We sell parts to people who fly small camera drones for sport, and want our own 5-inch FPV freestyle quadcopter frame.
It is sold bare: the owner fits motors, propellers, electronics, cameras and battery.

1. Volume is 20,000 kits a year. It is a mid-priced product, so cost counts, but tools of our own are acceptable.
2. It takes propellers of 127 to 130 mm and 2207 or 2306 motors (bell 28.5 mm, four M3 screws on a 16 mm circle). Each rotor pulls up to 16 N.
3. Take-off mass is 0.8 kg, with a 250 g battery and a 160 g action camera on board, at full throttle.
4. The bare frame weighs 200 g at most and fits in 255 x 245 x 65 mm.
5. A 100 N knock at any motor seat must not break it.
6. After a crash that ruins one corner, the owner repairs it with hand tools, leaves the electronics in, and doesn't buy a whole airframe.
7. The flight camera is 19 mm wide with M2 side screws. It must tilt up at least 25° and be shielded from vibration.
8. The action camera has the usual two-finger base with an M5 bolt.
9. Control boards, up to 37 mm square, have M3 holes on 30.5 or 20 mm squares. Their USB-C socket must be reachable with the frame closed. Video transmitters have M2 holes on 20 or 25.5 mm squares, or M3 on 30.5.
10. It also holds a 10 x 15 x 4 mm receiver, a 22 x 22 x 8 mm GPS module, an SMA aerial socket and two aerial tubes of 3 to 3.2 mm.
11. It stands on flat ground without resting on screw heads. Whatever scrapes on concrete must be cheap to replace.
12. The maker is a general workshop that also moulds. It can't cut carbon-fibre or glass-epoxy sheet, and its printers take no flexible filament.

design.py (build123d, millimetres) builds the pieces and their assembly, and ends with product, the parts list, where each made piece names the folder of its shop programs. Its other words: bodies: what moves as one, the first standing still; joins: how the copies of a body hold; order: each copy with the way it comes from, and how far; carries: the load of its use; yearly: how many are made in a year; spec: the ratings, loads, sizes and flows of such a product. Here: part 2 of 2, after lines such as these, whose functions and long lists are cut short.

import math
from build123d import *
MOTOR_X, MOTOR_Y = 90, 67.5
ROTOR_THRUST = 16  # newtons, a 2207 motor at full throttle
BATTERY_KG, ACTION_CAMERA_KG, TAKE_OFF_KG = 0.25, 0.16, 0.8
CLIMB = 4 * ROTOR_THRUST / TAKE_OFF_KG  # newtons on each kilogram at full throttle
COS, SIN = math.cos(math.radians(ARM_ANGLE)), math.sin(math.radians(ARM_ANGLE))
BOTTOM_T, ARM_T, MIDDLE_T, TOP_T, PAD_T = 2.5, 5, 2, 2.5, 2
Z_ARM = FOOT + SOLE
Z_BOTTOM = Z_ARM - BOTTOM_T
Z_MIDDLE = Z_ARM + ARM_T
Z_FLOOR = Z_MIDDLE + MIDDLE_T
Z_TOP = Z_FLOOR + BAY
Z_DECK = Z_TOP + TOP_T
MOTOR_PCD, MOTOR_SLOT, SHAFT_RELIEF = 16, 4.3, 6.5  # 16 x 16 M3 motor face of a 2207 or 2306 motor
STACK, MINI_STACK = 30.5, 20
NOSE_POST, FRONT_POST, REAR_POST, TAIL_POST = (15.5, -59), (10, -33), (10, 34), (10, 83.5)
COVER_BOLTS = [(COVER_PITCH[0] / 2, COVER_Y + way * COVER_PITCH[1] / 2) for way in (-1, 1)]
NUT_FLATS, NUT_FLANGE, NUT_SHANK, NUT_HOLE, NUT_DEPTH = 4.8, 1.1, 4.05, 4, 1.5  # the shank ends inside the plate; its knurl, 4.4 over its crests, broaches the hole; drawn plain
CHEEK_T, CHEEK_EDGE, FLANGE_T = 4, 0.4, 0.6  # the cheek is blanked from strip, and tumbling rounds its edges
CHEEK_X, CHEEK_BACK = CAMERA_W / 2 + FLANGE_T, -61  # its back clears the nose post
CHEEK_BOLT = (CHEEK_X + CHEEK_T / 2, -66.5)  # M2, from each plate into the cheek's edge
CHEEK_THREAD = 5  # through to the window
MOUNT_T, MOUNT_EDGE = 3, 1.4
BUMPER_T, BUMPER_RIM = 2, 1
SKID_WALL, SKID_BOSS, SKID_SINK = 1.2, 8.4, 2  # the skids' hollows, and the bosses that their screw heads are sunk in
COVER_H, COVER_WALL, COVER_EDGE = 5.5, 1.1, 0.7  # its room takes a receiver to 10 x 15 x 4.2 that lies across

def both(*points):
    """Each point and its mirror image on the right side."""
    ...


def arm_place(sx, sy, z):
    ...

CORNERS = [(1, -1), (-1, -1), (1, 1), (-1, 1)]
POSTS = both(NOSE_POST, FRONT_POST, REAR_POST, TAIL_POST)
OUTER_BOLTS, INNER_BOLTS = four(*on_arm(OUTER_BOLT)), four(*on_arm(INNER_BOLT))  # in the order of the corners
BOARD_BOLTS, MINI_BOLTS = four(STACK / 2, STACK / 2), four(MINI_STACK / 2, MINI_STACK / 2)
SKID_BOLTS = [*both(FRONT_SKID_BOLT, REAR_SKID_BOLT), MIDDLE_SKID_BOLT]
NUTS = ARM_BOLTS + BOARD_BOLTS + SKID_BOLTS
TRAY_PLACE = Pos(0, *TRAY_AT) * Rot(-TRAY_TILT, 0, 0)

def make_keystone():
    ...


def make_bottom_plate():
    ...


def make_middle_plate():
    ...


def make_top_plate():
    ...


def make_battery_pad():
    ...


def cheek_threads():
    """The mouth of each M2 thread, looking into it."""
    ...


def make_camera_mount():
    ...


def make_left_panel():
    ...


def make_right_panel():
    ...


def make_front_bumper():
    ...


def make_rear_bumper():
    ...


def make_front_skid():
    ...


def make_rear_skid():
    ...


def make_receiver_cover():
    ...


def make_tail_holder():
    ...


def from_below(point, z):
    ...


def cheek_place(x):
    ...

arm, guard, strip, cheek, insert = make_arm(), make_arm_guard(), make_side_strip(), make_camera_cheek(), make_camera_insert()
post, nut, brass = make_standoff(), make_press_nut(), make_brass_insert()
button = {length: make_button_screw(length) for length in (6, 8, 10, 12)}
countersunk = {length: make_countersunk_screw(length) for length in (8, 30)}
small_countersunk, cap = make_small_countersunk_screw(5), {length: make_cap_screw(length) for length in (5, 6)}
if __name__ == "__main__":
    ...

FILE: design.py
    assembly = Compound(children=[
        Pos(0, 0, Z_BOTTOM) * make_bottom_plate(),  # Bottom plate-1
        Pos(0, 0, Z_ARM) * make_keystone(),  # Keystone-1
        *[arm_place(sx, sy, Z_ARM) * arm for sx, sy in CORNERS],  # Arm
        *[arm_place(sx, sy, 0) * guard for sx, sy in CORNERS],  # Arm guard
        *[Pos(0, 0, Z_ARM) * Rot(0, 0, turn) * strip for turn in (0, 180)],  # Side strip
        Pos(0, 0, Z_MIDDLE) * make_middle_plate(),  # Middle plate-1
        *[Pos(*point, Z_FLOOR) * nut for point in NUTS],  # Press nut
        *[from_below(point, Z_ARM) * button[8] for point in INNER_BOLTS],  # Short screw
        *[from_below(point, Z_BOTTOM) * button[12] for point in OUTER_BOLTS],  # Arm screw
        *[from_below(point, Z_BOTTOM) * countersunk[30] for point in BOARD_BOLTS],  # Board screw
        Pos(0, 0, Z_FLOOR) * make_receiver_cover(),  # Receiver cover-1
        *[Pos(*point, Z_FLOOR + COVER_H) * brass for point in both(*COVER_BOLTS)],  # Brass insert
        *[from_below(point, Z_MIDDLE) * cap[6] for point in both(*COVER_BOLTS)],  # Cover screw
        Pos(0, 0, Z_ARM) * make_front_skid(),  # Front skid-1
        Pos(0, 0, Z_ARM) * make_rear_skid(),  # Rear skid-1
        Pos(0, 0, Z_MIDDLE - BUMPER_T) * make_front_bumper(),  # Front bumper-1
        Pos(0, 0, Z_MIDDLE - BUMPER_T) * make_rear_bumper(),  # Rear bumper-1
        *[Pos(*point, Z_FLOOR) * post for point in POSTS],  # Standoff
        *[from_below(point, Z_MIDDLE) * button[8] for point in both(FRONT_POST, REAR_POST)],  # Short screw
        *[from_below(point, Z_ARM + SKID_SINK) * button[6] for point in SKID_BOLTS],  # Skid screw
        *[from_below(point, Z_MIDDLE - BUMPER_T) * button[10] for point in both(NOSE_POST, TAIL_POST)],  # Bumper screw
        *[cheek_place(x) * cheek for x in (CHEEK_X, -CHEEK_X - CHEEK_T)],  # Camera cheek
        *[cheek_place(x) * insert for x in (CHEEK_X, -CHEEK_X - CHEEK_T)],  # Camera insert
        *[from_below(point, Z_MIDDLE) * cap[5] for point in both(CHEEK_BOLT)],  # Cheek foot screw
        Pos(0, 0, Z_FLOOR) * make_left_panel(),  # Left panel-1
        Pos(0, 0, Z_FLOOR) * make_right_panel(),  # Right panel-1
        Pos(0, 0, Z_FLOOR) * TRAY_PLACE * make_tail_holder(),  # Tail holder-1
        Pos(0, 0, Z_TOP) * make_top_plate(),  # Top plate-1
        *[Pos(*point, Z_DECK) * countersunk[8] for point in both(REAR_POST, TAIL_POST)],  # Deck screw
        *[Pos(*point, Z_DECK) * small_countersunk for point in both(CHEEK_BOLT)],  # Cheek top screw
        Pos(0, 0, Z_DECK) * make_camera_mount(),  # Camera mount-1
        *[Pos(*point, Z_DECK + MOUNT_T) * button[12] for point in both(NOSE_POST, FRONT_POST)],  # Long screw
        Pos(0, 0, Z_DECK) * make_battery_pad(),  # Battery pad-1
    ])


def copies(name, *numbers):
    return [f"{name}-{n}" for n in numbers]


def every(name, count):
    return copies(name, *range(1, count + 1))


def above(names, travel=45):
    return {"put": names, "from": [0, 0, 1], "travel": travel}


def below(names, travel=20):
    return {"put": names, "from": [0, 0, -1], "travel": travel}


# Arms, plates and keystone are cut by a supplier from 3K carbon fibre and epoxy sheet (60 GPa, 600 MPa, fibres along the arm, 1.55 g/cm3), as the shop can't cut it.
CARBON = {"material": "carbon fibre", "finish": "#3b3b3d plastic"}
CORAL = {"material": "TPU", "finish": "#f89c78 plastic"}  # 95 Shore A; moulded, as the shop's printer takes no TPU
YELLOW = {"material": "TPU", "finish": "#f4cf24 plastic"}
ANODISED = {"material": "aluminium 7075-T6", "finish": "black anodised"}
BLACK_STEEL = {"finish": "blackened steel"}

product = {
    "name": "5-inch FPV freestyle quadcopter frame",
    "yearly": 20000,  # a hobby kit that is sold worldwide, with its own moulds
    "pieces": {
        "Arm": {"bought": f"Arm routed from {ARM_T} mm carbon-fibre sheet, fibres along it", **CARBON, "grams": 10.5},
        "Keystone": {"bought": f"Keystone routed from {ARM_T} mm carbon-fibre sheet", **CARBON, "grams": 4.3},
        "Bottom plate": {"bought": f"Bottom plate routed from {BOTTOM_T} mm carbon-fibre sheet", **CARBON, "grams": 7.5},
        "Middle plate": {"bought": f"Middle plate routed from {MIDDLE_T} mm carbon-fibre sheet", **CARBON, "grams": 16.1},
        "Top plate": {"bought": f"Top plate routed from {TOP_T} mm carbon-fibre sheet", **CARBON, "grams": 13},
        "Battery pad": {"folder": "battery_pad", "material": "rubber", "finish": "black rubber"},
        "Camera cheek": {"folder": "camera_cheek", **ANODISED,
                         "threads": [{"male": False, "d": 2, "pitch": 0.4, "from": mouth.origin, "to": mouth.offset(CHEEK_THREAD).origin} for mouth in cheek_threads()]},
        "Standoff": {"folder": "standoff", **ANODISED},
        "Camera insert": {"folder": "camera_insert", **YELLOW, "material": "silicone"},
        "Arm guard": {"folder": "arm_guard", **YELLOW},
        "Side strip": {"folder": "side_strip", **YELLOW},
        "Left panel": {"folder": "left_panel", **CORAL},
        "Right panel": {"folder": "right_panel", **CORAL},
        "Camera mount": {"folder": "camera_mount", **CORAL},
        "Tail holder": {"folder": "tail_holder", **CORAL},
        "Front bumper": {"folder": "front_bumper", **CORAL},
        "Rear bumper": {"folder": "rear_bumper", **CORAL},
        "Front skid": {"folder": "front_skid", **CORAL},
        "Rear skid": {"folder": "rear_skid", **CORAL},
        "Receiver cover": {"folder": "receiver_cover", **CORAL},
        "Press nut": {"bought": "M3 knurled press nut with hexagon flange", "material": "stainless steel 304", "finish": "stainless steel 304", "grams": 0.2,
                      "threads": [{"male": False, "d": 3, "pitch": 0.5, "from": [0, 0, NUT_FLANGE], "to": [0, 0, -NUT_DEPTH]}]},
        "Brass insert": {"bought": "INSERT M2x4"},
        "Cover screw": {"bought": "ISO4762 M2x6", **BLACK_STEEL},
        "Cheek foot screw": {"bought": "ISO4762 M2x5", **BLACK_STEEL},
        "Cheek top screw": {"bought": "ISO10642 M2x5", **BLACK_STEEL},
        "Skid screw": {"bought": "ISO7380 M3x6", **BLACK_STEEL},
        "Short screw": {"bought": "ISO7380 M3x8", **BLACK_STEEL},
        "Bumper screw": {"bought": "ISO7380 M3x10", **BLACK_STEEL},
        "Arm screw": {"bought": "ISO7380 M3x12", **BLACK_STEEL},
        "Long screw": {"bought": "ISO7380 M3x12", **BLACK_STEEL},
        "Board screw": {"bought": "ISO10642 M3x30", **BLACK_STEEL},
        "Deck screw": {"bought": "ISO10642 M3x8", **BLACK_STEEL},
    },
    "bodies": {"frame": []},  # nothing in the kit moves: the rotors and both cameras, with their screws, are the owner's
    "joins": [
        *[[nut, "Middle plate-1", "press"] for nut in every("Press nut", len(NUTS))],
        *[[brass, "Receiver cover-1", "press"] for brass in every("Brass insert", 4)],  # knurled, and set with heat
        *[[f"Arm guard-{n}", f"Arm-{n}", "snap"] for n in (1, 2, 3, 4)],
        *[[f"Camera insert-{n}", f"Camera cheek-{n}", "snap"] for n in (1, 2)],
        ["Battery pad-1", "Top plate-1", "glue"],  # by its self-adhesive back
    ],
    "order": [
        # The core is built belly up on the middle plate: one hand holds each arm while the other drives its inner screw.
        {"put": ["Middle plate-1"]},
        above(every("Press nut", len(NUTS))),
        *[step for n in (1, 2, 3, 4) for step in (below([f"Arm-{n}"]), below([f"Short screw-{n}"]))],
        below(["Keystone-1"]),
        below(every("Side strip", 2)),
        below(["Bottom plate-1"]),
        below(every("Arm screw", 4)),
        below(every("Board screw", 4), 40),
        {"group": "cover", "steps": [{"put": ["Receiver cover-1"]}, above(every("Brass insert", 4))]},
        above(["@cover"]),
        below(every("Cover screw", 4)),
        *[step for n, side in ((1, 1), (2, -1)) for step in (
            {"group": f"cheek {n}", "steps": [{"put": [f"Camera cheek-{n}"]}, {"put": [f"Camera insert-{n}"], "from": [side, 0, 0], "travel": 10}]},
            above([f"@cheek {n}"]), below([f"Cheek foot screw-{n}"]))],
        below(["Front skid-1", "Rear skid-1"]),
        below(every("Skid screw", len(SKID_BOLTS))),
        below(["Front bumper-1", "Rear bumper-1"]),
        *[step for n, screw in enumerate([*copies("Bumper screw", 1, 2), *copies("Short screw", 5, 6, 7, 8), *copies("Bumper screw", 3, 4)], 1)
          for step in (above([f"Standoff-{n}"]), below([screw], 25))],
        above(["Left panel-1", "Right panel-1", "Tail holder-1"]),
        above(["Top plate-1"]),
        above(every("Deck screw", 4) + every("Cheek top screw", 2)),
        above(["Camera mount-1"]),
        above(every("Long screw", 4)),
        above(["Battery pad-1"]),
        *[{"put": [f"Arm guard-{n}"], "from": [sx * COS, sy * SIN, 0], "travel": 45} for n, (sx, sy) in enumerate(CORNERS, 1)],
    ],
    "carries": [{"on": ["Battery pad-1"], "newtons": BATTERY_KG * CLIMB}, {"on": ["Camera mount-1"], "newtons": ACTION_CAMERA_KG * CLIMB}],
    "spec": {
        "grams": 178,
        "loads": [{"on": f"Arm-{n}", "newtons": ROTOR_THRUST, "way": [0, 0, 1], "at": [sx * MOTOR_X, sy * MOTOR_Y, Z_MIDDLE]} for n, (sx, sy) in enumerate(CORNERS, 1)],
        "mates": [["Middle plate-1", f"holes {STACK}"], ["Middle plate-1", f"holes {MINI_STACK}"], ["Arm-1", f"PCD {MOTOR_PCD}"]],
    },
}
